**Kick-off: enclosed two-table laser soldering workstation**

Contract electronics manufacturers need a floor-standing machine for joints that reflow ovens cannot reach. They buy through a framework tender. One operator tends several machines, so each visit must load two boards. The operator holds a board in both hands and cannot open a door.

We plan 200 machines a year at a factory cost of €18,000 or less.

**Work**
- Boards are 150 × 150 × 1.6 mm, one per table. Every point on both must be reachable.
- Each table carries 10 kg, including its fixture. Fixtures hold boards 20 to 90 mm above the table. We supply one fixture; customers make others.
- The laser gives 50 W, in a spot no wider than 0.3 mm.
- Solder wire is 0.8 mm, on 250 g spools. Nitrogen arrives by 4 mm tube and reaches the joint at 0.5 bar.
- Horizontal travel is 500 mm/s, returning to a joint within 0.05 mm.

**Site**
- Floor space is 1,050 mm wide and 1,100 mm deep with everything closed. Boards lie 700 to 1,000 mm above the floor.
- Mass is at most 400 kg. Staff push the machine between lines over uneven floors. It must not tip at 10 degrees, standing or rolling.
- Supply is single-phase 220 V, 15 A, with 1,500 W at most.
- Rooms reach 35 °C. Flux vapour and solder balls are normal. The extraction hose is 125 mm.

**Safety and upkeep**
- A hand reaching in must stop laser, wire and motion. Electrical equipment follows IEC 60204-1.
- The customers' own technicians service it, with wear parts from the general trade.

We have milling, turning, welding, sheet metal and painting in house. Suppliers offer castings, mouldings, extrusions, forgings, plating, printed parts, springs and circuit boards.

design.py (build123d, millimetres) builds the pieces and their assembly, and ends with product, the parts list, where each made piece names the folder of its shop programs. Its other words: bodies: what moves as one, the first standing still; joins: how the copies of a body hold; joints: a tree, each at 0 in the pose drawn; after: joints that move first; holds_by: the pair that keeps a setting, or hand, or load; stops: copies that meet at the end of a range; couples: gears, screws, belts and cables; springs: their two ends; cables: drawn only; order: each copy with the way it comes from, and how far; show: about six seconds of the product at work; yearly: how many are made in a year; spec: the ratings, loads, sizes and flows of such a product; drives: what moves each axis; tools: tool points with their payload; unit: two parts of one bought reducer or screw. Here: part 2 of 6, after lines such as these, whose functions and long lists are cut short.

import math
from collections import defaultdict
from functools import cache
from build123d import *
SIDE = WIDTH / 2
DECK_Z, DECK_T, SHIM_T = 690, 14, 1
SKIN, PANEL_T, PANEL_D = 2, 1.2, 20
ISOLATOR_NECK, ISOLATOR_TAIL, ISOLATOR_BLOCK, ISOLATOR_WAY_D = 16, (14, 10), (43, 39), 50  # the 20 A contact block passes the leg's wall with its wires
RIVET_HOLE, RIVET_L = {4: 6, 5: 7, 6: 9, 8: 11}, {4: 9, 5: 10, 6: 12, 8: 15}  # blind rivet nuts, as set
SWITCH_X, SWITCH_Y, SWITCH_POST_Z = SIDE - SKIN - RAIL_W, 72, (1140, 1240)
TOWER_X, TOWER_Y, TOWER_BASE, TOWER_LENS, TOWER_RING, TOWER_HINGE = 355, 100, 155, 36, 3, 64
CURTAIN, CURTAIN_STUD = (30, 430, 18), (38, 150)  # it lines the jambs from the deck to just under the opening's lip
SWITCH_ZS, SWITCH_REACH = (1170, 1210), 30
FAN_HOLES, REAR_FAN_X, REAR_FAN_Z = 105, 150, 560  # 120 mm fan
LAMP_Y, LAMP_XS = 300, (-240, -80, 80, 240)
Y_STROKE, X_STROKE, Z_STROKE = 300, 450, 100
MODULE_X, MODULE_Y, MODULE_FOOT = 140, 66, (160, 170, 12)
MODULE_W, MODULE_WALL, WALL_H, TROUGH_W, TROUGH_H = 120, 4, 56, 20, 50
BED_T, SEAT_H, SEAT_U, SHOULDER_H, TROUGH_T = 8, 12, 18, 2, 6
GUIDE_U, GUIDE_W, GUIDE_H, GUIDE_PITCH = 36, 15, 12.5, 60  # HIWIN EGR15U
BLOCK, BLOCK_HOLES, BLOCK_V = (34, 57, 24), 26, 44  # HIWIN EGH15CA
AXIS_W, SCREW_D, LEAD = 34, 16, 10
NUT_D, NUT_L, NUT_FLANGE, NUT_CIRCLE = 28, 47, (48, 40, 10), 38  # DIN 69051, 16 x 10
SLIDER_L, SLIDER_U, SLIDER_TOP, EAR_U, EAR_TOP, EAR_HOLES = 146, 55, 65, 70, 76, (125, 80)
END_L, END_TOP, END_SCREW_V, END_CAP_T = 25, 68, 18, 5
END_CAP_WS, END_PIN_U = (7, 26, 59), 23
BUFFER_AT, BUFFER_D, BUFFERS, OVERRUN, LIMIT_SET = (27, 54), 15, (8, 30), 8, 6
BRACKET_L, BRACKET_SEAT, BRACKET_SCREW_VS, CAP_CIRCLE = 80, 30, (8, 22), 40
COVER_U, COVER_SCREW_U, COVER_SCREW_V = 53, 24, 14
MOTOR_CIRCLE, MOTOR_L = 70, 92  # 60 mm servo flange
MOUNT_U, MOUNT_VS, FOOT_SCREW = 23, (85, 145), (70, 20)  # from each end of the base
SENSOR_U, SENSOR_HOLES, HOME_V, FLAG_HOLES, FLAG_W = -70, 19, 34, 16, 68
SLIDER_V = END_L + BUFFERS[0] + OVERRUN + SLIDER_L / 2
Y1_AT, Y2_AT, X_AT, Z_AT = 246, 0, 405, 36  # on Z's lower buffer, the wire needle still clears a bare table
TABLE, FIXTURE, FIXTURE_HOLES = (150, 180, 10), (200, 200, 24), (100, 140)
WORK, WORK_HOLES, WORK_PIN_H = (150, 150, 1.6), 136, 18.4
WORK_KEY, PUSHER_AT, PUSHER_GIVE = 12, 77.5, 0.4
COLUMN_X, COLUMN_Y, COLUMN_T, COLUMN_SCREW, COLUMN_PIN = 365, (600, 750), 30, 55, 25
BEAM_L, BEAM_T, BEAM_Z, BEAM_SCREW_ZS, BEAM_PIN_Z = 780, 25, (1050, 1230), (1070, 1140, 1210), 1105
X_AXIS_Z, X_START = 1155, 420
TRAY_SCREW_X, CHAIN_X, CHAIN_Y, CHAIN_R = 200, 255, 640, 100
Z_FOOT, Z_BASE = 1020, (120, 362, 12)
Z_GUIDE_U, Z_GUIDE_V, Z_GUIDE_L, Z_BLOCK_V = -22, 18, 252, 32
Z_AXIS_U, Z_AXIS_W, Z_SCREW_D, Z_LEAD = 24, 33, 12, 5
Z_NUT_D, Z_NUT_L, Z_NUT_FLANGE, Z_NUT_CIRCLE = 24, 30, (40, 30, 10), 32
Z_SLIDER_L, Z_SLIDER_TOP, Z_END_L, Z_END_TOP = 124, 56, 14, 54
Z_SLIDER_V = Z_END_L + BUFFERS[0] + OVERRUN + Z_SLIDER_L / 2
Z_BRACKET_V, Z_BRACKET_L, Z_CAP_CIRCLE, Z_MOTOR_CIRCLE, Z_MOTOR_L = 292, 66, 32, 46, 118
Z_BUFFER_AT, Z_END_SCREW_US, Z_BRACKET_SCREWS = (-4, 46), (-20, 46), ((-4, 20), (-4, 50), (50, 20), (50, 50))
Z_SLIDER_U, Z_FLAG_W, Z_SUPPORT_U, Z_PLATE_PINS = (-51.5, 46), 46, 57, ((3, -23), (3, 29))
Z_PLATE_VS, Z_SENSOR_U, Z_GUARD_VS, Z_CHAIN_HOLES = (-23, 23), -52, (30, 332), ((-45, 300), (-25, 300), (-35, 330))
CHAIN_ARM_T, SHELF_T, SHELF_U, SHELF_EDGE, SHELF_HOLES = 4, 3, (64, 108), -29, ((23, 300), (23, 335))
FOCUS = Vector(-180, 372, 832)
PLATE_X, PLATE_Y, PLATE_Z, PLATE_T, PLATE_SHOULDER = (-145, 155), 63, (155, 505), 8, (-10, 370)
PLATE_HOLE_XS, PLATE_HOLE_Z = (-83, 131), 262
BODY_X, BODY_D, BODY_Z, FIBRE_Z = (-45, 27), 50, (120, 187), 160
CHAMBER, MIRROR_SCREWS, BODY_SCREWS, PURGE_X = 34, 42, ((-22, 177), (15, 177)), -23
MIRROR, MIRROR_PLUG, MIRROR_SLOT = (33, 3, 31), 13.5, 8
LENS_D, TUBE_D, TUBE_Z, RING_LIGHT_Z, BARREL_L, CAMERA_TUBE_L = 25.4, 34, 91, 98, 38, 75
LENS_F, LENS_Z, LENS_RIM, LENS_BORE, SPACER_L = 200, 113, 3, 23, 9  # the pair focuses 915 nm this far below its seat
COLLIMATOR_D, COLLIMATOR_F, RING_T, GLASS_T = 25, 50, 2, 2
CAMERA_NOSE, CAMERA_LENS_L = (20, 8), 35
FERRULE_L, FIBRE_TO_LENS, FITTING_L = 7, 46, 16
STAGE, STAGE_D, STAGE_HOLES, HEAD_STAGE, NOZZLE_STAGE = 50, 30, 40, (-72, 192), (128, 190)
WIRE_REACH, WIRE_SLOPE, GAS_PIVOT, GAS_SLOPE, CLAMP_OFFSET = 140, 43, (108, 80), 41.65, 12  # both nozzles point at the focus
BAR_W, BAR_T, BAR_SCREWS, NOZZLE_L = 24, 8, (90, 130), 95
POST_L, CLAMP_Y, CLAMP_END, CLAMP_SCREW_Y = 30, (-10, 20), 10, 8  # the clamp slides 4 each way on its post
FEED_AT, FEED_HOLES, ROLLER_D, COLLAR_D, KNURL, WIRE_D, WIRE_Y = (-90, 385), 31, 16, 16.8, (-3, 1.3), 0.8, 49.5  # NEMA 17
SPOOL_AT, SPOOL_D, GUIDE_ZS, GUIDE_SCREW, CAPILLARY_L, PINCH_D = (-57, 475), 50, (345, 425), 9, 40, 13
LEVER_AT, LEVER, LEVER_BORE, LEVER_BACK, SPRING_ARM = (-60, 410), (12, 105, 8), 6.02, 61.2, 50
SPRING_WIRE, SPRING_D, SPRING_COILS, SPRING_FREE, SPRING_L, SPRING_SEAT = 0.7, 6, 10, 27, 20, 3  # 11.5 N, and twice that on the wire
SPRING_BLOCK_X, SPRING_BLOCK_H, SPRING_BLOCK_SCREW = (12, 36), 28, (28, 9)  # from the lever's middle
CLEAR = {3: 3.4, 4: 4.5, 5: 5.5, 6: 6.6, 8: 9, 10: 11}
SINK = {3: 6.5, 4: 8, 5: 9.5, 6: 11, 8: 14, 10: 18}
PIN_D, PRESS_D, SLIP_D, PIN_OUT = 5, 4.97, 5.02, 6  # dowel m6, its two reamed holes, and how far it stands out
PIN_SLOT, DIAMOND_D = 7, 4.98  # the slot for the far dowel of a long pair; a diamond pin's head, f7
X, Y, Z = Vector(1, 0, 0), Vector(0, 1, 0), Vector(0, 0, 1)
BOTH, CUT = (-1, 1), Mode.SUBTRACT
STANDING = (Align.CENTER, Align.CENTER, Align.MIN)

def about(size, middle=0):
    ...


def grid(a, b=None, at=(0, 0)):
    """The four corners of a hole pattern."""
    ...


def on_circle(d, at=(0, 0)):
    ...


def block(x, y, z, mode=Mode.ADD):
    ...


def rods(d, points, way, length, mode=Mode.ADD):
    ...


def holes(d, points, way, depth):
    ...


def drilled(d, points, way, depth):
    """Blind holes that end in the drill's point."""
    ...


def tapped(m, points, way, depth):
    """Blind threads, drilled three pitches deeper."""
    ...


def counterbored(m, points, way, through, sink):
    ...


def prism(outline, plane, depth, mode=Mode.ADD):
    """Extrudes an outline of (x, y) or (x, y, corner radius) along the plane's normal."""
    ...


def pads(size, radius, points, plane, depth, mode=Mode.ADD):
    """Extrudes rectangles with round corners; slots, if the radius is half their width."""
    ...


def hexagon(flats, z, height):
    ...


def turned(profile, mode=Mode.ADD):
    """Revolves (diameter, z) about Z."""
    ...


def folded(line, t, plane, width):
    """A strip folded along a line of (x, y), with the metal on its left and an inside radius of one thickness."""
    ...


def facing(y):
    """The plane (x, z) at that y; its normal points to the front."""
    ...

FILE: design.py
@cache
def make_button(thread):
    with BuildPart() as part:
        turned([(0, 2.5), (thread - 5, 2.5), (thread - 5, 1), (thread - 4, 1), (thread - 4, 2), (thread + 1, 2), (thread + 3, 0.8), (thread + 3, 0), (thread, 0), (thread, -16), (thread - 2, -16), (thread - 2, -30), (0, -30)])
    return part.part


@cache
def make_stop_button():
    with BuildPart() as part:
        turned([(0, 30), (18, 29.5), (28, 27), (31, 23), (31, 18), (20, 16), (20, 9), (28, 9), (28, 0), (22, 0), (22, -18), (0, -18)])
        block(about(15), about(15), (-55, -18))  # two opening contacts
    return part.part


@cache
def make_tower_base():
    with BuildPart() as part:
        turned([(12, -14), (20, -14), (20, 0), (44, 0), (44, 8), (34, 14), (34, 88), (50, 102), (50, TOWER_BASE), (0, TOWER_BASE), (0, 20), (12, 20)])
        rods(46, [(0, -21, TOWER_HINGE)], Y, 42)
        holes(18, [(0, -21, TOWER_HINGE)], Y, 4)
    return part.part


@cache
def make_tower_hinge_screw():
    with BuildPart() as part:
        turned([(0, 0), (17.8, 0), (17.8, 2.5), (16, 3.5), (0, 3.5)])
        block(about(1.6), about(18), (2, 3.5), CUT)
    return part.part


@cache
def make_tower_lens():
    with BuildPart() as part:
        turned([(0, 0), (49, 0), (50, 0.5), (50, TOWER_LENS - 1), (48, TOWER_LENS), (0, TOWER_LENS)])
    return part.part


@cache
def make_light_curtain():
    """It looks toward -x through a window that runs its whole length; z = 0 lies on the studs."""
    (wide, long, deep), (out, along) = CURTAIN, CURTAIN_STUD
    with BuildPart() as part:
        block((0, wide), about(long), (0, deep))
        block((0, 1), about(long - 6), (2, 8), CUT)
        pads((32, 20), 3, [(wide, s * along) for s in BOTH], Plane.XY, 3)
        holes(CLEAR[4], [(out, s * along, 0) for s in BOTH], Z, 3)
    return part.part


@cache
def make_guard_switch():
    span = SWITCH_ZS[1] - SWITCH_ZS[0]
    with BuildPart() as part:
        pads((26, span + 16), 3, [(0, span / 2)], Plane.XY, 13)
        rods(12, [(SWITCH_REACH, span / 2, 12)], -Z, 10 + SIDE + PANEL_D - PANEL_T - SWITCH_X)  # ends 2 from the side panel
        block((10, SWITCH_REACH), about(10, span / 2), (1, 11))
        holes(CLEAR[4], [(0, y, 0) for y in (0, span)], Z, 13)
    return part.part


@cache
def make_fan():
    with BuildPart() as part:
        pads((120, 120), 7, [(0, 0)], Plane.XY, 25)
        holes(115, [(0, 0, 0)], Z, 25)
        holes(CLEAR[4], [(*p, 0) for p in grid(FAN_HOLES)], Z, 25)
        rods(42, [(0, 0, 0)], Z, 23)
        block(about(116), about(5), (0, 3))
        block(about(5), about(116), (0, 3))
        with PolarLocations(37, 7), Locations(Location((0, 0, 13), (35, 0, 0))):
            Box(34, 24, 1.5)
    return part.part


@cache
def make_fan_guard():
    with BuildPart() as part:
        with BuildSketch() as sketch:
            for r in range(60, 4, -8):
                Circle(r)
                Circle(r - 1.5, mode=CUT)
            for angle in (45, 135):
                SlotCenterToCenter(FAN_HOLES * math.sqrt(2), 9, rotation=angle)
        extrude(sketch.sketch, 2)
        holes(CLEAR[4], [(*p, 0) for p in grid(FAN_HOLES)], Z, 2)
    return part.part


@cache
def make_work_lamp():
    with BuildPart() as part:
        pads((2 * LAMP_XS[-1] + 30, 34), 8, [(0, 0)], Plane.XY.offset(-18), 18)
        holes(4, [(x, 0, 0) for x in LAMP_XS], -Z, 10)
    return part.part


@cache
def make_isolator():
    """Handle and neck, for a 22 mm hole. Its square tail has a groove on two sides for the clips of the contact block."""
    flats, long = ISOLATOR_TAIL
    with BuildPart() as part:
        pads((48, 48), 4, [(0, 0)], Plane.XY, 6)
        turned([(0, 18), (34, 18), (38, 6), (22, 6), (22, -ISOLATOR_NECK), (0, -ISOLATOR_NECK)])
        block(about(10), about(40), (18, 30))
        block(about(flats), about(flats - 1.4), (-ISOLATOR_NECK - 2.2, -ISOLATOR_NECK))
        block(about(flats), about(flats), (-ISOLATOR_NECK - long, -ISOLATOR_NECK - 2.2))
    return part.part


@cache
def make_isolator_block():
    """It clips onto the handle's tail behind the plate; z = 0 lies on the end of the neck."""
    (d, deep), half, floor = ISOLATOR_BLOCK, ISOLATOR_TAIL[0] / 2 + 0.1, -ISOLATOR_TAIL[1] - 0.2
    with BuildPart() as part:
        rods(d, [(0, 0, 0)], -Z, deep)
        block(about(2 * half), about(2 * half + 5), (floor, 0), CUT)
        for s in BOTH:
            prism([(s * half, floor), (s * half, -2), (s * (half - 0.6), -2), (s * half, 0), (s * (half + 1.2), 0), (s * (half + 1.2), floor)], Plane.YZ.offset(-5), 10)
    return part.part


@cache
def make_gas_inlet():
    with BuildPart() as part:
        hexagon(14, 0, 4)
        turned([(0, 12), (10, 12), (10, 4), (12, 4), (12, -12), (10, -12), (10, -15.5), (0, -15.5)])
        holes(4.1, [(0, 0, 12)], -Z, 28)
    return part.part


@cache
def make_gland():
    """Tightened: its seal is closed on the 9 mm cord."""
    with BuildPart() as part:
        hexagon(24, 0, 5)
        turned([(10, -10), (20, -10), (20, 8), (25, 8), (25, 22), (17, 28), (8.8, 28), (8.8, 18), (10, 16)])
        holes(10, [(0, 0, 0)], Z, 5)
    return part.part


# ================================================================ ball screw modules for Y1, Y2 and X: (x, y, z) is (u, v, w)
SHOULDER_U, EDGE_U, TROUGH_U = GUIDE_U + GUIDE_W / 2, MODULE_W / 2, -MODULE_W / 2 - TROUGH_W
BLOCK_TOP = SEAT_H + BLOCK[2]
BLOCK_SCREWS = [p for centre in grid(2 * GUIDE_U, 2 * BLOCK_V) for p in grid(BLOCK_HOLES, at=centre)]
END_CAP_SCREWS = [(s * GUIDE_U, w) for s in BOTH for w in END_CAP_WS]
EAR_PINS, FIXTURE_PINS = ([(s * size[0] / 2, 0) for s in BOTH] for size in (EAR_HOLES, FIXTURE_HOLES))
WORK_PINS = grid(WORK_HOLES)[:3] + [(WORK_HOLES / 2, WORK_HOLES / 2 - WORK_KEY)]  # one is set in, so that the board fits one way only
PUSHER_WAYS = (X, Y)


def base_length(stroke):
    return SLIDER_V + stroke + SLIDER_L / 2 + OVERRUN + BUFFERS[1] + BRACKET_SEAT


def bracket_v(stroke):
    return base_length(stroke) - BRACKET_SEAT


def guide_length(stroke):
    return stroke + SLIDER_L + 2 * OVERRUN + 10


def guide_holes(length):
    count = int((length - 20) // GUIDE_PITCH) + 1
    return [length / 2 + GUIDE_PITCH * (k - (count - 1) / 2) for k in range(count)]


def mount_holes(stroke):
    return [(s * MOUNT_U, v) for end in MOUNT_VS for v in (end, base_length(stroke) - end) for s in BOTH]


def mount_pins(stroke):
    return [(0, sum(MOUNT_VS) / 2), (0, base_length(stroke) - sum(MOUNT_VS) / 2)]


def foot_screws():
    return [(s * FOOT_SCREW[0], v) for v in (FOOT_SCREW[1], base_length(Y_STROKE) - FOOT_SCREW[1]) for s in BOTH]


def support_screws(stroke):
    return [(s * GUIDE_U, v) for s in BOTH for v in (END_SCREW_V, *(bracket_v(stroke) + v for v in BRACKET_SCREW_VS))]


def sensor_vs(first, stroke):
    """Limit, home and limit. The flag's edge trips a limit 1 mm beyond the stroke; of the 7 mm left to the buffer, a stop from full speed takes 5."""
    return first - LIMIT_SET, first + HOME_V, first + stroke + LIMIT_SET


def module_section(stock=0):
    """The right rail and both end supports are pushed against the shoulder; stock is what the mill takes off it and the seats."""
    inner, seat, shoulder, ledge = EDGE_U - MODULE_WALL, SEAT_H + stock, SHOULDER_U - stock, SEAT_H + SHOULDER_H
    grooves = [p for w in (16, 38) for p in ((EDGE_U, w - 1), (EDGE_U - 1, w), (EDGE_U, w + 1))]
    return [(TROUGH_U, 0), (EDGE_U, 0), *grooves, (EDGE_U, WALL_H), (inner, WALL_H), (inner, ledge), (shoulder, ledge), (shoulder, seat), (SEAT_U, seat), (SEAT_U, BED_T),
            (-SEAT_U, BED_T), (-SEAT_U, seat), (-inner, seat), (-inner, WALL_H), (-EDGE_U, WALL_H), (-EDGE_U, TROUGH_T), (TROUGH_U + 3, TROUGH_T), (TROUGH_U + 3, TROUGH_H), (TROUGH_U, TROUGH_H)]


def module_base(stroke):
    length = base_length(stroke)
    prism(module_section(), facing(length), length)
    holes(4, [(s * GUIDE_U, END_L + 2 + v, SEAT_H) for s in BOTH for v in guide_holes(guide_length(stroke))], -Z, SEAT_H)
    holes(5, [(*p, SEAT_H) for p in support_screws(stroke) + mount_holes(stroke)], -Z, SEAT_H)
    holes(3, [(SENSOR_U, v + s * SENSOR_HOLES / 2, TROUGH_T) for v in sensor_vs(SLIDER_V, stroke) for s in BOTH], -Z, TROUGH_T)
    tapped(4, [(s * GUIDE_U, 0, END_CAP_WS[0]) for s in BOTH], Y, 9)
    drilled(3.97, [(END_PIN_U, 0, END_CAP_WS[0])], Y, 9)  # reamed 5/32 inch for a 4 m6 dowel


@cache
def make_y_base():
    with BuildPart() as part:
        module_base(Y_STROKE)
        holes(SLIP_D, [(*p, BED_T) for p in mount_pins(Y_STROKE)], -Z, BED_T)
        holes(SINK[6], [(u, v, TROUGH_T) for u, v in foot_screws() if u < 0], -Z, TROUGH_T)  # the feet's screws pass through the trough
    return part.part


@cache
def make_x_base():
    near, far = mount_pins(X_STROKE)
    with BuildPart() as part:
        module_base(X_STROKE)
        holes(SLIP_D, [(*near, BED_T)], -Z, BED_T)
        pads((SLIP_D, PIN_SLOT), SLIP_D / 2, [far], Plane.XY, BED_T, CUT)
    return part.part


@cache
def make_module_foot():
    """y = 0 lies under the end of the base."""
    wide, long, t = MODULE_FOOT
    with BuildPart() as part:
        block(about(wide), (0, long), (0, t))
        counterbored(6, [(s * FOOT_SCREW[0], FOOT_SCREW[1], t) for s in BOTH], -Z, t, 6.5)
        counterbored(5, [(s * MOUNT_U, v, 0) for s in BOTH for v in MOUNT_VS], Z, t, 5.5)
        holes(PRESS_D, [(0, sum(MOUNT_VS) / 2, 0)], Z, t)
    return part.part


@cache
def make_guide_rail(length):
    with BuildPart() as part:
        half = GUIDE_W / 2
        side = [(half, 0), (half, 3.5), (half - 2, 5), (half - 2, 7.5), (half, 9), (half, 11.5), (half - 1, GUIDE_H)]
        prism(side + [(-u, w) for u, w in side[::-1]], facing(length), length)
        holes(CLEAR[4], [(0, v, GUIDE_H) for v in guide_holes(length)], -Z, GUIDE_H)
        holes(7.5, [(0, v, GUIDE_H) for v in guide_holes(length)], -Z, 5.3)
    return part.part


def grease_nipple(point, way):
    rods(6, [point], way, 2.5)
    rods(4, [point], way, 5.7)


@cache
def make_guide_block():
    """With its end seals and grease nipple; z = 0 is the underside of the rail."""
    half = GUIDE_W / 2 + 0.03
    with BuildPart() as part:
        block(about(BLOCK[0]), about(40), (4.5, BLOCK[2]))
        block(about(BLOCK[0] - 1), about(BLOCK[1]), (4.5, BLOCK[2] - 1))
        side = [(half, 4.5), (half - 2, 5.05), (half - 2, 7.45), (half, 8.95), (half, GUIDE_H + 0.03)]
        prism(side + [(-u, w) for u, w in side[::-1]], facing(BLOCK[1] / 2), BLOCK[1], CUT)
        holes(4, [(*p, BLOCK[2]) for p in grid(BLOCK_HOLES)], -Z, 6)
        grease_nipple((0, BLOCK[1] / 2, 18.5), Y)
    return part.part


@cache
def make_slider():
    end, housing, wing = SLIDER_L / 2, GUIDE_U - BLOCK[0] / 2 - 0.5, WALL_H + 1.5
    with BuildPart() as part:
        side = [(SLIDER_U, BLOCK_TOP), (SLIDER_U, wing), (EAR_U, wing), (EAR_U, EAR_TOP), (SLIDER_U, EAR_TOP), (SLIDER_U, SLIDER_TOP)]
        prism(side + [(-u, w) for u, w in side[::-1]], facing(end), SLIDER_L)
        block(about(2 * housing), (end - 35, end), (15, BLOCK_TOP))
        pads((NUT_D + 2, 2 * (SLIDER_L - 35)), 5.5, [(0, -end)], Plane.XY.offset(BLOCK_TOP), AXIS_W + NUT_D / 2 + 1 - BLOCK_TOP, CUT)
        holes(NUT_D + 0.05, [(0, end, AXIS_W)], -Y, 41)
        tapped(5, [(u, end, w) for u, w in on_circle(NUT_CIRCLE, (0, AXIS_W))], -Y, 12)
        counterbored(4, [(*p, SLIDER_TOP) for p in BLOCK_SCREWS], -Z, SLIDER_TOP - BLOCK_TOP, 4.5)
        holes(5, [(*p, EAR_TOP) for p in grid(*EAR_HOLES)], -Z, EAR_TOP - wing)
        holes(PRESS_D, [(*p, EAR_TOP) for p in EAR_PINS], -Z, EAR_TOP - wing)
        tapped(3, [(-EAR_U, s * FLAG_HOLES / 2, FLAG_W) for s in BOTH], X, 7)
    return part.part


@cache
def make_end_block():
    with BuildPart() as part:
        block(about(2 * SHOULDER_U), (0, END_L), (SEAT_H, END_TOP))
        holes(26, [(0, 0, AXIS_W)], Y, END_L)  # bearing 6000, floating, H7
        counterbored(5, [(s * GUIDE_U, END_SCREW_V, END_TOP) for s in BOTH], -Z, END_TOP - SEAT_H, 6)
        tapped(4, [(u, 0, w) for u, w in END_CAP_SCREWS if w > SEAT_H], Y, 8.5)
        tapped(4, [(s * COVER_SCREW_U, COVER_SCREW_V, END_TOP) for s in BOTH], -Z, 7.5)
        tapped(4, [(BUFFER_AT[0], END_L, BUFFER_AT[1])], -Y, 7.5)
    return part.part


@cache
def make_motor_bracket():
    with BuildPart() as part:
        block(about(2 * SHOULDER_U), (0, BRACKET_SEAT), (SEAT_H, END_TOP))
        block(about(64), (BRACKET_SEAT, BRACKET_L), (2, END_TOP))
        holes(28, [(0, 0, AXIS_W)], Y, 18)  # two bearings 7001, H7
        holes(24, [(0, 0, AXIS_W)], Y, 22)
        holes(36, [(0, BRACKET_L, AXIS_W)], -Y, BRACKET_L - 22)
        holes(50.05, [(0, BRACKET_L, AXIS_W)], -Y, 4)  # pilot of a 60 mm servo flange
        pads((32, 36), 6.5, [(0, 49)], Plane.XY.offset(AXIS_W + 4), END_TOP - AXIS_W - 4, CUT)
        tapped(4, [(u, 0, w) for u, w in on_circle(CAP_CIRCLE, (0, AXIS_W))], Y, 11.5)
        tapped(5, [(u, BRACKET_L, w) for u, w in on_circle(MOTOR_CIRCLE, (0, AXIS_W))], -Y, 11)
        counterbored(5, [(s * GUIDE_U, v, END_TOP) for s in BOTH for v in BRACKET_SCREW_VS], -Z, END_TOP - SEAT_H, 6)
        tapped(4, [(s * COVER_SCREW_U, COVER_SCREW_V + 4, END_TOP) for s in BOTH], -Z, 7.5)
        tapped(4, [(BUFFER_AT[0], 0, BUFFER_AT[1])], Y, 7.5)
    return part.part


def bearing_cap(d, spigot, bore, circle, m):
    """Its spigot presses on the outer rings, and its flange stays 0.2 clear of the bracket."""
    turned([(bore, 2), (spigot - 1.05, 2), (spigot - 0.05, 1.5), (spigot - 0.05, -0.2), (d, -0.2), (d, -5.5), (d - 1, -6), (bore, -6)])
    holes(CLEAR[m], [(*p, -6) for p in on_circle(circle)], Z, 6)


@cache
def make_bearing_cap():
    with BuildPart() as part:
        bearing_cap(50, 28, 22, CAP_CIRCLE, 4)
    return part.part


@cache
def make_ball_screw(d, free, start, fixed, shoulder, bearings, tail, circlip=False):
    """Rolled, with machined ends: floating journal (k5) up to start, fixed journal (h5) from shoulder, then lock nut thread and coupling end."""
    nut, tip = shoulder + bearings + fixed / 2 + 7, start - (12 if circlip else 10)
    groove = [(free, start - 9.1), (free - 0.4, start - 9.1), (free - 0.4, start - 8), (free, start - 8)] * circlip  # DIN 471
    with BuildPart() as part:
        turned([(0, tip), (free - 1, tip), (free, tip + 0.5), *groove, (free, start), (free + 3, start), (free + 3, start + 2), (d, start + 2), (d, shoulder),
                (fixed, shoulder), (fixed, nut), (fixed - 2, nut), (fixed - 2, tail - 0.5), (fixed - 3, tail), (0, tail)])
    return part.part


@cache
def make_circlip():
    with BuildPart() as part:  # DIN 471, 10 x 1
        rods(12.6, [(0, -0.3, 0)], Z, 1)
        pads((8, 4.4), 1.5, [(0, 5.6)], Plane.XY, 1)
        holes(9.6, [(0, 0, 0)], Z, 1)
        holes(1.5, [(s * 2.4, 6.2, 0) for s in BOTH], Z, 1)
        block(about(1.4), (0, 8), (0, 1), CUT)
    return part.part


@cache
def make_ball_nut(screw, d, length, flange, circle, m):
    """The flange bears on z = 0, and the body points to -z."""
    with BuildPart() as part:
        turned([(screw + 0.2, -length), (d - 1, -length), (d, 0.5 - length), (d, 0), (flange[0], 0), (flange[0], flange[2]), (screw + 0.2, flange[2])])
        block(about(flange[0]), about(flange[1]), (-length, flange[2]), Mode.INTERSECT)
        holes(CLEAR[m], [(*p, 0) for p in on_circle(circle)], Z, flange[2])
        grease_nipple((0, -flange[1] / 2, flange[2] / 2), -Y)
    return part.part


@cache
def make_lock_nut(m):
    with BuildPart() as part:
        high = m / 2 + 6
        turned([(m, 0), (m + 4, 0), (m + 4, 5), (m, 5)])
        hexagon(m + 7, 5, high - 5)
        holes(m, [(0, 0, 0)], Z, high)
    return part.part


def coupling_screws(d, length):
    """Where the heads of its two clamp screws bear, on the +y side of the slits."""
    return [(d / 2 - 4.5, 3.5, z) for z in (5.5, length - 5.5)]


@cache
def make_coupling(d, length, screw, shaft):
    with BuildPart() as part:
        turned([(screw, 0), (d, 0), (d, 11), (d - 4, 11), (d - 4, length - 11), (d, length - 11), (d, length), (shaft, length), (shaft, 12.5), (screw, 12.5)])
        for z in (0, length - 11):
            block((0, d / 2), about(1), (z, z + 11), CUT)
        holes(6, coupling_screws(d, length), Y, d)
        holes(CLEAR[3], coupling_screws(d, length), -Y, 3.5)
        holes(3, coupling_screws(d, length), -Y, d)
    return part.part


@cache
def make_servo_stator(flange, length, pilot, circle, shaft, m):
    """Case, winding and encoder; the flange's face is z = 0."""
    with BuildPart() as part:
        pads((flange, flange), 3, [(0, 0)], Plane.XY.offset(-length), length)
        pads((flange / 3, flange / 3), 5, grid(circle / math.sqrt(2) + flange / 3 - 2 * m), Plane.XY.offset(-length), length - 6, CUT)
        rods(pilot, [(0, 0, 0)], Z, 2.5)
        holes(CLEAR[m], [(*p, 0) for p in on_circle(circle)], -Z, 6)
        turned([(0, 2.5), (shaft + 0.1, 2.5), (shaft + 0.1, -14), (flange / 2 + 1, -14), (flange / 2 + 1, -58), (shaft + 0.1, -58), (shaft + 0.1, -68), (0, -68)], CUT)
        for z in (22 - length, 4 - length):
            block(about(16), (flange / 2, flange / 2 + 12), (z, z + 14))
    return part.part


@cache
def make_servo_rotor(flange, shaft, out):
    with BuildPart() as part:
        turned([(0, out), (shaft - 1, out), (shaft, out - 0.5), (shaft, -14.1), (flange / 2, -14.1), (flange / 2, -57.9), (shaft, -57.9), (shaft, -67), (0, -67)])
    return part.part


@cache
def make_buffer(length):
    with BuildPart() as part:
        turned([(0, -6), (4, -6), (4, 0), (BUFFER_D, 0), (BUFFER_D, length - 1), (BUFFER_D - 2, length), (0, length)])
    return part.part


@cache
def make_slot_sensor():
    with BuildPart() as part:
        block(about(13), about(26), (0, 3))
        block(about(13), about(7), (3, 22))
        block(about(5), about(7), (10, 22), CUT)
        holes(CLEAR[3], [(0, s * SENSOR_HOLES / 2, 0) for s in BOTH], Z, 3)
    return part.part


def flag(reach):
    half = LIMIT_SET - 1
    prism([(-13, 5, 2), (-13, -6), (-half, -12), (-half, -reach), (half, -reach), (half, -12), (13, -6), (13, 5, 2)], Plane.XY, PANEL_T)
    holes(CLEAR[3], [(s * FLAG_HOLES / 2, 0, 0) for s in BOTH], Z, PANEL_T)


@cache
def make_sensor_flag():
    with BuildPart() as part:
        flag(FLAG_W - TROUGH_T - 13)
    return part.part


def cover_screws(stroke):
    return [(s * COVER_SCREW_U, v) for s in BOTH for v in (COVER_SCREW_V, bracket_v(stroke) + COVER_SCREW_V + 4)]


def module_cover(stroke):
    length = bracket_v(stroke) + BRACKET_L - 0.5
    prism([(-COVER_U, 0.5), (COVER_U, 0.5), (COVER_U, base_length(stroke), 3), (32, base_length(stroke), 3), (32, length, 3), (-32, length, 3), (-32, base_length(stroke), 3), (-COVER_U, base_length(stroke), 3)], Plane.XY, SKIN)
    holes(CLEAR[4], [(*p, 0) for p in cover_screws(stroke)], Z, SKIN)


@cache
def make_y_cover():
    with BuildPart() as part:
        module_cover(Y_STROKE)
    return part.part


@cache
def make_x_cover():
    with BuildPart() as part:
        module_cover(X_STROKE)
    return part.part


@cache
def make_end_cap():
    top = END_TOP + 3
    with BuildPart() as part:
        prism([(TROUGH_U, 0.5), (EDGE_U, 0.5), (EDGE_U, top - 6), (EDGE_U - 6, top), (6 - EDGE_U, top), (-EDGE_U, top - 6), (-EDGE_U, TROUGH_H + 2, 4.5), (TROUGH_U, TROUGH_H + 2, 3)], Plane.XY, END_CAP_T)
        holes(CLEAR[4], [(*p, 0) for p in END_CAP_SCREWS], Z, END_CAP_T)
        holes(4.1, [(END_PIN_U, END_CAP_WS[0], 0)], Z, END_CAP_T)
    return part.part


@cache
def make_table():
    with BuildPart() as part:
        pads(TABLE[:2], 3, [(0, 0)], Plane.XY, TABLE[2])
        counterbored(5, [(*p, TABLE[2]) for p in grid(*EAR_HOLES)], -Z, TABLE[2], 5.2)
        holes(6, [(*p, 0) for p in grid(*FIXTURE_HOLES)], Z, TABLE[2])
        holes(SLIP_D, [(*p, 0) for p in EAR_PINS + FIXTURE_PINS], Z, TABLE[2])
    return part.part


@cache
def make_fixture():
    with BuildPart() as part:
        pads(FIXTURE[:2], 4, [(0, 0)], Plane.XY, FIXTURE[2])
        pads((80, 116), 12, [(0, 0)], Plane.XY.offset(FIXTURE[2] - 10), 10, CUT)  # room for leads
        counterbored(6, [(*p, FIXTURE[2]) for p in grid(*FIXTURE_HOLES)], -Z, FIXTURE[2], 7)
        holes(PRESS_D, [(*p, 0) for p in FIXTURE_PINS], Z, FIXTURE[2])
        tapped(5, [(*p, FIXTURE[2]) for p in WORK_PINS], -Z, 10)
        tapped(12, [way * PUSHER_AT + Z * FIXTURE[2] for way in PUSHER_WAYS], -Z, 15)
    return part.part


@cache
def make_work_pin():
    with BuildPart() as part:
        turned([(0, -8), (4, -8), (5, -7.5), (5, -2), (3.8, -2), (3.8, 0), (9, 0), (9, WORK_PIN_H), (3, WORK_PIN_H), (3, WORK_PIN_H + 2), (2, WORK_PIN_H + 2.5), (0, WORK_PIN_H + 2.5)])
        holes(2.5, [(-5, 0, WORK_PIN_H / 2)], X, 10)
    return part.part


@cache
def make_side_pusher():
    """Its sprung pin presses the board against the work pins; the cone is its lead-in."""
    top = WORK_PIN_H + WORK[2]
    with BuildPart() as part:
        turned([(0, -12), (10, -12), (12, -11), (12, 0), (0, 0)])
        hexagon(14, 0, 12)
        rods(6, [(PUSHER_GIVE, 0, 12)], Z, top - 12)
        with Locations((PUSHER_GIVE, 0, top)):
            Cone(3, 1.5, 3, align=STANDING)
    return part.part


@cache
def make_work_board():
    with BuildPart() as part:
        pads(WORK[:2], 3, [(0, 0)], Plane.XY, WORK[2])
        holes(3.3, [(*p, 0) for p in WORK_PINS], Z, WORK[2])
    return part.part


# ================================================================ bridge
BEAM_Y = COLUMN_Y[0] - BEAM_T
X_MOUNTS, X_PINS = ([(X_START - v, X_AXIS_Z + u) for u, v in points] for points in (mount_holes(X_STROKE), mount_pins(X_STROKE)))
TRAY_SCREW_Z, CHAIN_Z = BEAM_Z[1] - 18, BEAM_Z[1] + 4


@cache
def make_column():
    deep = COLUMN_Y[1] - COLUMN_Y[0]
    with BuildPart() as part:
        block(about(COLUMN_T), about(deep), (0, BEAM_Z[1] - DECK_Z))
        tapped(10, [(0, s * COLUMN_SCREW, 0) for s in BOTH], Z, 23)
        tapped(8, [(0, -deep / 2, z - DECK_Z) for z in BEAM_SCREW_ZS], Y, 17)
        drilled(PRESS_D, [(0, s * COLUMN_PIN, 0) for s in BOTH], Z, 12)
        drilled(PRESS_D, [(0, -deep / 2, BEAM_PIN_Z - DECK_Z)], Y, 12)
    return part.part


@cache
def make_bridge_beam():
    """Its front is y = 0, and its lower edge z = 0."""
    low = BEAM_Z[0]
    with BuildPart() as part:
        block(about(BEAM_L), (0, BEAM_T), (0, BEAM_Z[1] - low))
        counterbored(8, [(s * COLUMN_X, 0, z - low) for s in BOTH for z in BEAM_SCREW_ZS], Y, BEAM_T, 10)
        holes(SLIP_D, [(-COLUMN_X, 0, BEAM_PIN_Z - low)], Y, BEAM_T)
        pads((PIN_SLOT, SLIP_D), SLIP_D / 2, [(COLUMN_X, BEAM_PIN_Z - low)], facing(BEAM_T), PIN_OUT + 1, CUT)
        counterbored(5, [(x, BEAM_T, z - low) for x, z in X_MOUNTS], -Y, BEAM_T, 9)
        holes(PRESS_D, [(x, 0, z - low) for x, z in X_PINS], Y, BEAM_T)
        tapped(5, [(s * TRAY_SCREW_X, BEAM_T, TRAY_SCREW_Z - low) for s in BOTH], -Y, 10)
    return part.part


@cache
def make_chain_tray():
    with BuildPart() as part:
        folded([(0, -34), (0, 0), (75, 0), (75, 18)], SKIN, Plane.YZ.offset(-330), 660)
        holes(CLEAR[5], [(s * TRAY_SCREW_X, -SKIN, TRAY_SCREW_Z - CHAIN_Z + SKIN) for s in BOTH], Y, SKIN)
        holes(RIVET_HOLE[4], [(CHAIN_X + 12, CHAIN_Y - COLUMN_Y[0] - SKIN + s * 24, 0) for s in BOTH], Z, SKIN)
    return part.part


@cache
def make_chain_end():
    """End link of the drag chain, which leaves toward -x."""
    with BuildPart() as part:
        block((0, 24), about(58), (0, 3))
        block((0, 24), about(38), (0, 32))
        block((0, 24), about(31), (2, 30), CUT)
        holes(CLEAR[4], [(12, s * 24, 0) for s in BOTH], Z, 3)
    return part.part


Z_BACK = BEAM_Y - EAR_TOP
CHAIN_TOP = CHAIN_Z + 32 + 2 * CHAIN_R


@cache
def make_chain_arm():
    """In the frame of the Z base: (x, y, z) is (u, v, w)."""
    top, reach = CHAIN_TOP - Z_FOOT, CHAIN_Y - Z_BACK
    with BuildPart() as part:
        folded([(top + CHAIN_ARM_T, -reach - 32), (top + CHAIN_ARM_T, 0), (Z_CHAIN_HOLES[0][1] - 15, 0)], CHAIN_ARM_T, Plane.YZ.offset(-58), 46)
        holes(CLEAR[5], [(*p, 0) for p in Z_CHAIN_HOLES], -Z, CHAIN_ARM_T)
        holes(4, [(Z_CHAIN_HOLES[2][0], top, s * 24 - reach) for s in BOTH], Y, CHAIN_ARM_T)
    return part.part

@cache
def make_cable_shelf():
    """In the frame of the Z base. The head's cables are tied to it, above the loop that lets Z rise."""
    under, front, low = CHAIN_TOP - 26 - SHELF_T - Z_FOOT, Z_BACK - FOCUS.Y, SHELF_HOLES[0][1] - 10
    with BuildPart() as part:
        folded([(under, front + 20), (under, 0), (low, 0)], SHELF_T, Plane.YZ.offset(SHELF_U[0]), SHELF_U[1] - SHELF_U[0])
        block((SHELF_HOLES[0][0] - 11, SHELF_U[0]), (low, SHELF_HOLES[1][1] + 10), (-SHELF_T, 0))
        block((SHELF_EDGE, SHELF_U[0]), (under, under + SHELF_T), about(40, front))
        holes(CLEAR[5], [(*p, 0) for p in SHELF_HOLES], -Z, SHELF_T)
        holes(5.5, [(u, under, front + s * 14) for u in (-18, 30) for s in BOTH], Y, SHELF_T)
    return part.part


# ================================================================ Z axis: (x, y, z) is (u, v, w), v upward
Z_TOP, Z_BLOCK_TOP = Z_BASE[2], Z_BASE[2] + BLOCK[2]
Z_BLOCK_SCREWS = [p for s in BOTH for p in grid(BLOCK_HOLES, at=(Z_GUIDE_U, s * Z_BLOCK_V))]
Z_SENSOR_VS = sensor_vs(Z_SLIDER_V, Z_STROKE)[::2]  # Z homes on its upper limit, away from the work
Z_MOUNTS = grid(EAR_HOLES[1], EAR_HOLES[0], (0, X_AXIS_Z - Z_FOOT))
Z_SUPPORT_SCREWS = [(u, Z_END_L / 2) for u in Z_END_SCREW_US] + [(u, Z_BRACKET_V + v) for u, v in Z_BRACKET_SCREWS]
Z_PLATE_SCREWS = [(u, v) for u in (Z_GUIDE_U, Z_AXIS_U) for v in Z_PLATE_VS]


@cache
def make_z_base():
    """The rail is pushed against one shoulder, and both supports of the screw against the other."""
    rail = Z_GUIDE_U - GUIDE_W / 2
    with BuildPart() as part:
        block(about(Z_BASE[0]), (0, Z_BASE[1]), (0, Z_TOP))
        block((rail - 3, rail), (0, Z_GUIDE_V + Z_GUIDE_L), (Z_TOP, Z_TOP + SHOULDER_H))
        block((Z_SUPPORT_U, Z_BASE[0] / 2), (0, Z_BASE[1]), (Z_TOP, Z_TOP + SHOULDER_H))
        counterbored(5, [(*p, Z_TOP) for p in Z_MOUNTS], -Z, Z_TOP, 5.5)
        holes(SLIP_D, [(0, X_AXIS_Z - Z_FOOT + v, 0) for v, _ in EAR_PINS], Z, Z_TOP)
        holes(4, [(Z_GUIDE_U, Z_GUIDE_V + v, 0) for v in guide_holes(Z_GUIDE_L)], Z, Z_TOP)
        holes(5, [(*p, 0) for p in [*Z_SUPPORT_SCREWS, *Z_CHAIN_HOLES, *SHELF_HOLES]], Z, Z_TOP)
        holes(3, [(Z_SENSOR_U, v + s * SENSOR_HOLES / 2, 0) for v in Z_SENSOR_VS for s in BOTH], Z, Z_TOP)
        for s in BOTH:
            tapped(4, [(s * Z_BASE[0] / 2, v, Z_TOP / 2) for v in Z_GUARD_VS], X * -s, 8)
    return part.part


@cache
def make_z_slider():
    end = Z_SLIDER_L / 2
    with BuildPart() as part:
        block(Z_SLIDER_U, about(Z_SLIDER_L), (Z_BLOCK_TOP, Z_SLIDER_TOP))
        block(about(36, Z_AXIS_U), (end - 30, end), (16, Z_BLOCK_TOP))
        pads((Z_NUT_D + 2, 2 * (Z_SLIDER_L - 30)), 4.5, [(Z_AXIS_U, -end)], Plane.XY.offset(Z_BLOCK_TOP), Z_AXIS_W + Z_NUT_D / 2 + 1 - Z_BLOCK_TOP, CUT)
        holes(Z_NUT_D + 0.05, [(Z_AXIS_U, end, Z_AXIS_W)], -Y, 35)
        tapped(4, [(u, end, w) for u, w in on_circle(Z_NUT_CIRCLE, (Z_AXIS_U, Z_AXIS_W))], -Y, 11.5)
        counterbored(4, [(*p, Z_SLIDER_TOP) for p in Z_BLOCK_SCREWS], -Z, Z_SLIDER_TOP - Z_BLOCK_TOP, 5.5)
        holes(5, [(*p, Z_SLIDER_TOP) for p in Z_PLATE_SCREWS], -Z, Z_SLIDER_TOP - Z_BLOCK_TOP)
        holes(PRESS_D, [(*p, Z_SLIDER_TOP) for p in Z_PLATE_PINS], -Z, Z_SLIDER_TOP - Z_BLOCK_TOP)
        tapped(3, [(Z_SLIDER_U[0], s * FLAG_HOLES / 2, Z_FLAG_W) for s in BOTH], X, 7)
    return part.part


@cache
def make_z_end_block():
    with BuildPart() as part:
        block((Z_END_SCREW_US[0] - 8, Z_SUPPORT_U), (0, Z_END_L), (Z_TOP, Z_END_TOP))
        holes(19, [(Z_AXIS_U, Z_END_L, Z_AXIS_W)], -Y, 9.3)  # bearing 626, floating, H7
        holes(15, [(Z_AXIS_U, 0, Z_AXIS_W)], Y, Z_END_L)
        counterbored(5, [(u, Z_END_L / 2, Z_END_TOP) for u in Z_END_SCREW_US], -Z, Z_END_TOP - Z_TOP, 6)
        tapped(4, [(Z_BUFFER_AT[0], Z_END_L, Z_BUFFER_AT[1])], -Y, 7.5)
    return part.part


@cache
def make_z_motor_bracket():
    centre = (Z_AXIS_U, Z_AXIS_W)
    with BuildPart() as part:
        block((-12, Z_SUPPORT_U), (0, Z_BRACKET_L), (Z_TOP, Z_END_TOP))
        holes(22, [(Z_AXIS_U, 0, Z_AXIS_W)], Y, 16)  # two bearings 708, H7
        holes(19, [(Z_AXIS_U, 0, Z_AXIS_W)], Y, 20)
        holes(28, [(Z_AXIS_U, Z_BRACKET_L, Z_AXIS_W)], -Y, Z_BRACKET_L - 20)
        holes(30.05, [(Z_AXIS_U, Z_BRACKET_L, Z_AXIS_W)], -Y, 3)  # pilot of a 40 mm servo flange
        pads((25, 32), 4.5, [(Z_AXIS_U, 42)], Plane.XY.offset(Z_AXIS_W + 3), Z_END_TOP - Z_AXIS_W - 3, CUT)
        tapped(3, [(u, 0, w) for u, w in on_circle(Z_CAP_CIRCLE, centre)], Y, 7.5)
        tapped(4, [(u, Z_BRACKET_L, w) for u, w in on_circle(Z_MOTOR_CIRCLE, centre)], -Y, 8)
        counterbored(5, [(*p, Z_END_TOP) for p in Z_BRACKET_SCREWS], -Z, Z_END_TOP - Z_TOP, 6)
        tapped(4, [(Z_BUFFER_AT[0], 0, Z_BUFFER_AT[1])], Y, 7.5)
    return part.part


@cache
def make_z_bearing_cap():
    with BuildPart() as part:
        bearing_cap(40, 22, 17, Z_CAP_CIRCLE, 3)
    return part.part


@cache
def make_z_flag():
    with BuildPart() as part:
        flag(Z_FLAG_W - Z_TOP - 13)
    return part.part


@cache
def make_z_guard():
    with BuildPart() as part:
        pads((Z_GUARD_VS[1] - Z_GUARD_VS[0] + 40, Z_END_TOP), 3, [(0, Z_END_TOP / 2)], Plane.XY, PANEL_T)
        holes(CLEAR[4], [(v - sum(Z_GUARD_VS) / 2, Z_TOP / 2, 0) for v in Z_GUARD_VS], Z, PANEL_T)
    return part.part


# ================================================================ head: plate, body and bracket have their origin in the focus
X_SLIDER = X_START - SLIDER_V - X_AT
PLATE_SCREWS, PLATE_PINS = ([(X_SLIDER + u - FOCUS.X, Z_FOOT + Z_SLIDER_V + Z_AT + v - FOCUS.Z) for u, v in points] for points in (Z_PLATE_SCREWS, Z_PLATE_PINS))
STAGE_Y, PLATE_BACK = PLATE_Y - STAGE_D, PLATE_Y + PLATE_T
WIRE_WAY = Vector(-math.cos(math.radians(WIRE_SLOPE)), 0, math.sin(math.radians(WIRE_SLOPE)))
GAS_WAY = Vector(math.cos(math.radians(GAS_SLOPE)), 0, math.sin(math.radians(GAS_SLOPE)))
WIRE_PIVOT = WIRE_WAY * WIRE_REACH - Y.cross(WIRE_WAY) * CLAMP_OFFSET
GAS_CLAMP = Vector(GAS_PIVOT[0], 0, GAS_PIVOT[1]) - Y.cross(GAS_WAY) * CLAMP_OFFSET
SPACER_SCREWS = [(WIRE_PIVOT.X, WIRE_PIVOT.Z + h) for h in BAR_SCREWS]
WIRE_X = FEED_AT[0] + (ROLLER_D + WIRE_D) / 2 - 0.1  # the knurl bites 0.1 into the wire
PINCH_X = FEED_AT[0] + (COLLAR_D + PINCH_D) / 2
SPRING_Y, SPRING_Z, SPRING_START = LEVER_BACK - LEVER[2] / 2, LEVER_AT[1] - SPRING_ARM, LEVER[0] / 2 - SPRING_SEAT
SPRING_BLOCK_SCREWS = [(LEVER_AT[0] + SPRING_BLOCK_SCREW[0], SPRING_Z + s * SPRING_BLOCK_SCREW[1]) for s in BOTH]
LEVER_STOP = Vector(SPRING_BLOCK_X[0], SPRING_ARM + SPRING_BLOCK_H / 2)  # the corner of the spring block, from the pivot
LEVER_OPEN = round(math.degrees(math.atan2(LEVER_STOP.X, LEVER_STOP.Y) - math.asin(LEVER[0] / 2 / LEVER_STOP.length)), 1)
COLLIMATOR_SEAT = BARREL_L - FERRULE_L - FIBRE_TO_LENS


@cache
def make_head_plate():
    (left, right), (low, high), (neck, shoulder) = PLATE_X, PLATE_Z, PLATE_SHOULDER
    front = lambda points: [(x, PLATE_Y, z) for x, z in points]
    with BuildPart() as part:
        prism([(left, low, 4), (right, low, 4), (right, shoulder, 10), (neck, shoulder, 20), (neck, high, 10), (left, high, 10)], facing(PLATE_BACK), PLATE_T)
        holes(CLEAR[6], front([(x, PLATE_HOLE_Z) for x in PLATE_HOLE_XS]), Y, PLATE_T)
        holes(CLEAR[5], front(PLATE_SCREWS), Y, PLATE_T)
        holes(SLIP_D, front(PLATE_PINS), Y, PLATE_T)
        counterbored(4, [(x, PLATE_BACK, z) for centre in (HEAD_STAGE, NOZZLE_STAGE) for x, z in grid(STAGE_HOLES, at=centre)], -Y, PLATE_T, 4.4)
        holes(4, front(SPACER_SCREWS + SPRING_BLOCK_SCREWS), Y, PLATE_T)
        holes(5, front([LEVER_AT]), Y, PLATE_T)
        holes(22.2, front([FEED_AT]), Y, PLATE_T)  # NEMA 17
        holes(CLEAR[3], front(grid(FEED_HOLES, at=FEED_AT)), Y, PLATE_T)
        holes(3, front([(WIRE_X + s * GUIDE_SCREW, z) for s in BOTH for z in GUIDE_ZS]), Y, PLATE_T)
        holes(CLEAR[6], front([SPOOL_AT]), Y, PLATE_T)
    return part.part


@cache
def make_manual_stage():
    """Cross-roller XY stage, locked, with two micrometers toward +x; z = 0 lies on the plate."""
    with BuildPart() as part:
        block(about(STAGE - 2), about(STAGE - 2), (0, STAGE_D))
        for z in (0, 10.5, 21):
            block(about(STAGE), about(STAGE), (z, z + 9))
        holes(4, [(*p, 0) for p in grid(STAGE_HOLES)], Z, 8)
        holes(4, [(*p, STAGE_D) for p in grid(STAGE_HOLES)], -Z, 9)
        holes(6, [(STAGE / 2, s * 15, 15) for s in BOTH], -X, 8)
    return part.part


@cache
def make_micrometer():
    with BuildPart() as part:
        turned([(0, -7), (6, -7), (6, 0), (9, 0), (9, 8), (13, 10), (13, 27), (11, 28), (0, 28)])
    return part.part


@cache
def make_head_bracket():
    with BuildPart() as part:
        block((HEAD_STAGE[0] - STAGE / 2, BODY_X[1]), (BODY_D / 2, STAGE_Y), about(STAGE, HEAD_STAGE[1]))
        holes(CLEAR[4], [(x, STAGE_Y, z) for x, z in grid(STAGE_HOLES, at=HEAD_STAGE)], -Y, BAR_T)
        holes(CLEAR[5], [(x, STAGE_Y, z) for x, z in BODY_SCREWS], -Y, BAR_T)
    return part.part


@cache
def make_head_body():
    (left, right), (low, high), half = BODY_X, BODY_Z, BODY_D / 2
    with BuildPart() as part:
        prism([(left + 23, low), (right, low), (right, high), (left, high), (left, low + 23)], facing(half), BODY_D)
        pads((CHAMBER, CHAMBER), 5.5, [(0, FIBRE_Z)], facing(12), half + 12, CUT)
        holes(28, [(0, 0, low)], Z, 10)  # M28 x 1
        holes(27, [(0, 0, low)], Z, 13)
        holes(LENS_BORE, [(0, 0, low)], Z, FIBRE_Z - low)
        holes(14, [(0, 0, high)], -Z, high - FIBRE_Z)  # M14 x 1
        holes(28, [(left, 0, FIBRE_Z)], X, 10)  # M28 x 1
        holes(27, [(left, 0, FIBRE_Z)], X, 26)
        holes(LENS_BORE, [(left, 0, FIBRE_Z)], X, -left)
        holes(12, [(right, 0, FIBRE_Z)], -X, right)  # M12 x 1
        holes(5, [(PURGE_X, 0, high)], -Z, high - FIBRE_Z)  # purge port
        tapped(3, [(x, -half, z) for x, z in grid(MIRROR_SCREWS, at=(0, FIBRE_Z))], Y, 7.5)
        tapped(5, [(x, half, z) for x, z in BODY_SCREWS], -Y, 8.5)
    return part.part


@cache
def make_purge_plug():
    with BuildPart() as part:  # DIN 464 M5 x 10; its knurl is left out
        turned([(0, -10), (4, -10), (5, -9.5), (5, 0), (10, 0), (10, 7.5), (19, 7.5), (20, 8), (20, 11), (19, 11.5), (0, 11.5)])
    return part.part


@cache
def make_mirror_cover():
    """Shuts the chamber. One flank of its slot passes through the axis at 45 degrees, and the mirror's coated face is glued flat against it."""
    slot = MIRROR[1] + 0.2
    with BuildPart() as part:
        pads((52, 52), 2, [(0, 0)], Plane.XY.offset(-5), 5)
        pads((CHAMBER - 0.1, CHAMBER - 0.1), 5.6, [(0, 0)], Plane.XY, MIRROR_PLUG)
        with BuildSketch(Plane.XY.offset(MIRROR_PLUG)):
            with PolarLocations(slot / 2, 1, -45):
                SlotOverall(MIRROR[0] + 4, slot, rotation=90)
        extrude(amount=-MIRROR_SLOT, mode=CUT)
        holes(CLEAR[3], [(*p, 0) for p in grid(MIRROR_SCREWS)], -Z, 5)
    return part.part


@cache
def make_mirror():
    with BuildPart() as part:
        Box(*MIRROR, align=STANDING)
    return part.part


def spigot(m, length, bore):
    """A fine thread below z = 0, with its lead-in and relief."""
    return [(bore, -length), (m - 1.4, -length), (m, 0.7 - length), (m, -2), (m - 1.5, -2), (m - 1.5, 0)]


@cache
def make_lens_tube():
    low, seat = TUBE_Z - BODY_Z[0], LENS_Z - BODY_Z[0]
    with BuildPart() as part:  # M28 x 1 outside, M27 x 0.5 inside
        turned([(LENS_BORE, 8), (26.6, 8), (28, 7.3), (28, 2), (26.5, 2), (26.5, 0), (TUBE_D, 0), (TUBE_D, low + 0.5), (TUBE_D - 1, low),
                (27, low), (27, low + 7.5), (26.5, low + 7.5), (26.5, low + 8.5), (LENS_D + 0.1, low + 8.5), (LENS_D + 0.1, seat), (LENS_BORE, seat)])
    return part.part


def lens_thickness(d, f, across):
    """Of a plano-convex N-BK7 lens, at that diameter."""
    r = 0.515 * f
    return LENS_RIM + math.sqrt(r**2 - across**2 / 4) - math.sqrt(r**2 - d**2 / 4)


@cache
def make_lens(d, f):
    rim, between, vertex = ((across / 2, lens_thickness(d, f, across)) for across in (d, d / 2, 0))
    with BuildPart() as part:
        with BuildSketch(Plane.XZ):
            with BuildLine():
                Polyline(vertex, (0, 0), (d / 2, 0), rim)
                ThreePointArc(rim, between, vertex)
            make_face()
        revolve(axis=Axis.Z)
    return part.part


@cache
def make_disc(d, t):
    with BuildPart() as part:
        rods(d, [(0, 0, 0)], Z, t)
    return part.part


@cache
def make_lens_spacer():
    with BuildPart() as part:
        turned([(LENS_BORE, 0), (LENS_D - 0.6, 0), (LENS_D, 0.3), (LENS_D, SPACER_L - 0.3), (LENS_D - 0.6, SPACER_L), (LENS_BORE, SPACER_L)])
    return part.part


@cache
def make_ring_light():
    with BuildPart() as part:
        turned([(TUBE_D + 0.1, 13), (68, 13), (70, 12), (70, 0), (64, 0), (42, 4), (40, 0), (TUBE_D + 0.1, 0)])
        holes(3, [(0, -35, 8.5)], Y, 20)
    return part.part


@cache
def make_fibre_barrel():
    """The fibre ends in the focus of the collimating lens."""
    seat, nose = COLLIMATOR_D + 0.1, COLLIMATOR_SEAT - 2.5
    with BuildPart() as part:  # M28 x 1 outside, 1/4-36 inside
        turned([(seat, nose), (26.7, nose), (26.7, -8.65), (28, -8), (28, -2), (26.5, -2), (26.5, 0), (31, 0), (31, 3), (22, 3), (22, BARREL_L - 1), (20, BARREL_L),
                (6.35, BARREL_L), (6.35, BARREL_L - 10), (16, BARREL_L - 10), (16, 0), (LENS_BORE, 0), (LENS_BORE, COLLIMATOR_SEAT), (seat, COLLIMATOR_SEAT)])
    return part.part


@cache
def make_fibre_connector():
    with BuildPart() as part:  # SMA-905
        turned([(0, -FERRULE_L), (6.35, -FERRULE_L), (6.35, 0), (9, 0), (9, 3), (6.4, 3), (6.4, 16), (7, 16), (5, 34), (0, 34)])
        hexagon(8, 6, 8)
    return part.part


@cache
def make_camera_tube():
    """The camera lens turns in its socket until the image is square to the axes, and a set screw holds it."""
    top, (nose, deep) = CAMERA_TUBE_L, CAMERA_NOSE
    with BuildPart() as part:  # M14 x 1 below
        turned([*spigot(14, 8, 9), (18, 0), (18, top - 19), (28, top - 14), (28, top - 0.5), (27, top), (nose + 0.6, top), (nose, top - 0.3),
                (nose, top - deep - 0.5), (12.8, top - deep - 0.5), (12.8, top - deep - 3), (9, top - deep - 3)])
        holes(3, [(0, -14, top - deep / 2)], Y, 14)
    return part.part


@cache
def make_camera_lens():
    """Achromatic, with a focus ring and an iris ring that lock; its shoulder is z = 0, and its glass is left out."""
    (nose, deep), top = CAMERA_NOSE, CAMERA_LENS_L
    with BuildPart() as part:  # C-mount, 1 inch x 32
        turned([(12, -deep), (nose - 0.7, -deep), (nose - 0.1, 0.3 - deep), (nose - 0.1, 0), (27, 0), (27, top), (25.4, top), (25.4, top + 4), (12, top + 4)])
        for low, high in ((4, 16), (21, 29)):
            turned([(26, low), (29, low), (29, high), (26, high)])
            rods(4, [(0, -14, (low + high) / 2)], -Y, 5)
    return part.part


@cache
def make_camera():
    with BuildPart() as part:
        rods(28, [(0, 0, 0)], Z, 12)
        pads((29, 29), 2, [(0, 0)], Plane.XY.offset(12), 30)
        holes(25.4, [(0, 0, 0)], Z, 7)
        holes(14, [(0, 0, 0)], Z, 17.5)
        block(about(14), about(9), (42, 54))
    return part.part


@cache
def make_photodiode_cap():
    with BuildPart() as part:  # M12 x 1
        turned([*spigot(12, 8, 5.5), (16, 0), (16, 18), (22, 20), (22, 35), (20, 36), (4, 36), (4, -5), (5.5, -5)])
    return part.part


@cache
def make_nozzle_bar():
    with BuildPart() as part:
        pads((BAR_W, BAR_SCREWS[1] + 32), 3, [(0, BAR_SCREWS[1] / 2 + 6)], Plane.XY, BAR_T)
        holes(CLEAR[4], [(0, 0, 0)], Z, BAR_T)
        pads((CLEAR[4], 55), CLEAR[4], [(0, BAR_SCREWS[0] - 17)], Plane.XY, BAR_T, CUT)
        pads((CLEAR[4], 36), CLEAR[4], [(0, BAR_SCREWS[1] - 5)], Plane.XY, BAR_T, CUT)
    return part.part


@cache
def make_bar_spacer():
    span = BAR_SCREWS[1] - BAR_SCREWS[0]
    with BuildPart() as part:
        block(about(BAR_W - 4), about(span + 16), (0, STAGE_D))
        holes(CLEAR[4], [(0, s * span / 2, 0) for s in BOTH], Z, STAGE_D)
    return part.part


@cache
def make_nozzle_clamp():
    """It turns and slides on its post, which aims the nozzle in slope and from front to back."""
    end, (front, back) = -CLAMP_OFFSET - CLAMP_END, CLAMP_Y
    with BuildPart() as part:
        block((end, 8), CLAMP_Y, about(16))
        holes(8.1, [(0, 0, -8)], Z, 16)
        holes(4, [(0, front, 0)], Y, -front)
        holes(8.1, [(-CLAMP_OFFSET, front, 0)], Y, back - front)
        holes(4, [(end, CLAMP_SCREW_Y, 0)], X, CLAMP_END)
    return part.part


@cache
def make_nozzle_post():
    with BuildPart() as part:
        turned([(0, POST_L), (7.4, POST_L), (8, POST_L - 0.3), (8, 0), (0, 0)])
        tapped(4, [(0, 0, 0)], Z, 10)
    return part.part


@cache
def make_nozzle():
    with BuildPart() as part:  # its tip is z = 0; both ends are tapped M5
        turned([(5, 0), (7.4, 0), (8, 12), (8, NOZZLE_L - 0.3), (7.4, NOZZLE_L), (5, NOZZLE_L), (5, NOZZLE_L - 8), (4.2, NOZZLE_L - 8), (4.2, 8), (5, 8)])
    return part.part


@cache
def make_tube_fitting():
    """Straight push-in fitting, M5 to 4 mm tube; it seats on z = 0."""
    with BuildPart() as part:
        hexagon(8, 0, 5)
        turned([(0, -5), (5, -5), (5, 0), (8, 0), (8, FITTING_L - 3), (6, FITTING_L - 3), (6, FITTING_L - 1), (8, FITTING_L - 1), (8, FITTING_L), (0, FITTING_L)])
        turned([(0, -5), (2.5, -5), (2.5, 3), (4.1, 3), (4.1, FITTING_L), (0, FITTING_L)], CUT)
    return part.part


@cache
def make_wire_liner():
    """Fills the nozzle between needle and fitting, so that the wire cannot buckle; its upper end is flared."""
    length = NOZZLE_L - 11.1
    with BuildPart() as part:
        turned([(1.2, 0), (4, 0), (4, length), (3, length), (1.2, length - 3)])
    return part.part


NEEDLE_L = WIRE_REACH + 12 - NOZZLE_L - 4


@cache
def make_needle():
    with BuildPart() as part:
        turned([(1, 4), (2.5, 6), (5, 6), (5, 0), (6.5, 0), (6.5, -8), (2.4, -16), (1.6, -NEEDLE_L), (1, -NEEDLE_L)])
    return part.part


@cache
def make_stepper_stator():
    with BuildPart() as part:
        pads((42, 42), 5, [(0, 0)], Plane.XY.offset(-38), 38)
        rods(22, [(0, 0, 0)], Z, 2)
        holes(3, [(*p, 0) for p in grid(FEED_HOLES)], -Z, 5.5)
        turned([(0, 2), (5.1, 2), (5.1, -8), (26.4, -8), (26.4, -30), (0, -30)], CUT)
        block(about(14), (21, 27), (-36, -27))
    return part.part


@cache
def make_stepper_rotor():
    with BuildPart() as part:
        turned([(0, 24), (5, 24), (5, -8.1), (26, -8.1), (26, -29.9), (0, -29.9)])
        block(about(5), (2, 3), (8, 24), CUT)
    return part.part


@cache
def make_feed_roller():
    """The wire runs on the knurl at z = 0, and the hub points to the motor. With no wire, the pinch roller rests on the smooth collar."""
    with BuildPart() as part:
        turned([(5.02, -10), (13, -10), (14, -9.5), (14, KNURL[0]), (ROLLER_D, KNURL[0]), (ROLLER_D, KNURL[1]), (COLLAR_D, KNURL[1]), (COLLAR_D, 3), (COLLAR_D - 1, 3.5), (5.02, 3.5)])
        holes(3, [(0, 7, -6.5)], -Y, 7)
    return part.part


@cache
def make_pinch_lever():
    """From its pivot. A thumb on its tail lifts the pinch roller off the wire."""
    (wide, long, t), (x, y) = LEVER, (PINCH_X - LEVER_AT[0], FEED_AT[1] - LEVER_AT[1])
    half, seat = wide / 2, LEVER_BACK - WIRE_Y - 2.5
    with BuildPart() as part:
        prism([(half, half, 5), (-half, half, 5), (-half, y + half, 3), (x - 5, y + half, 4), (x - 5, y - half, 4), (-half, y - half, 3), (-half, -long, 3), (half, -long, 3)], Plane.XY, t)
        rods(6.8, [(x, y, 0)], Z, seat)
        holes(4, [(x, y, 0)], Z, seat)
        holes(LEVER_BORE, [(0, 0, 0)], Z, t)
        holes(SPRING_D + 0.3, [(half, -SPRING_ARM, t / 2)], -X, SPRING_SEAT)
    return part.part


@cache
def make_lever_screw():
    """ISO 7379 with a shoulder 6 x 10, which bears on z = 0."""
    with BuildPart() as part:
        turned([(0, -9.5), (4, -9.5), (5, -9), (5, 0), (5.98, 0), (5.98, 10), (10, 10), (10, 14), (9, 14.5), (0, 14.5)])
        with BuildSketch(Plane.XY.offset(14.5)):
            RegularPolygon(1.5, 6, major_radius=False)
        extrude(amount=-2.5, mode=CUT)
    return part.part


@cache
def make_pinch_spring():
    with BuildPart() as part:
        turned([(SPRING_D - 2 * SPRING_WIRE, 0), (SPRING_D, 0), (SPRING_D, SPRING_L), (SPRING_D - 2 * SPRING_WIRE, SPRING_L)])
    return part.part
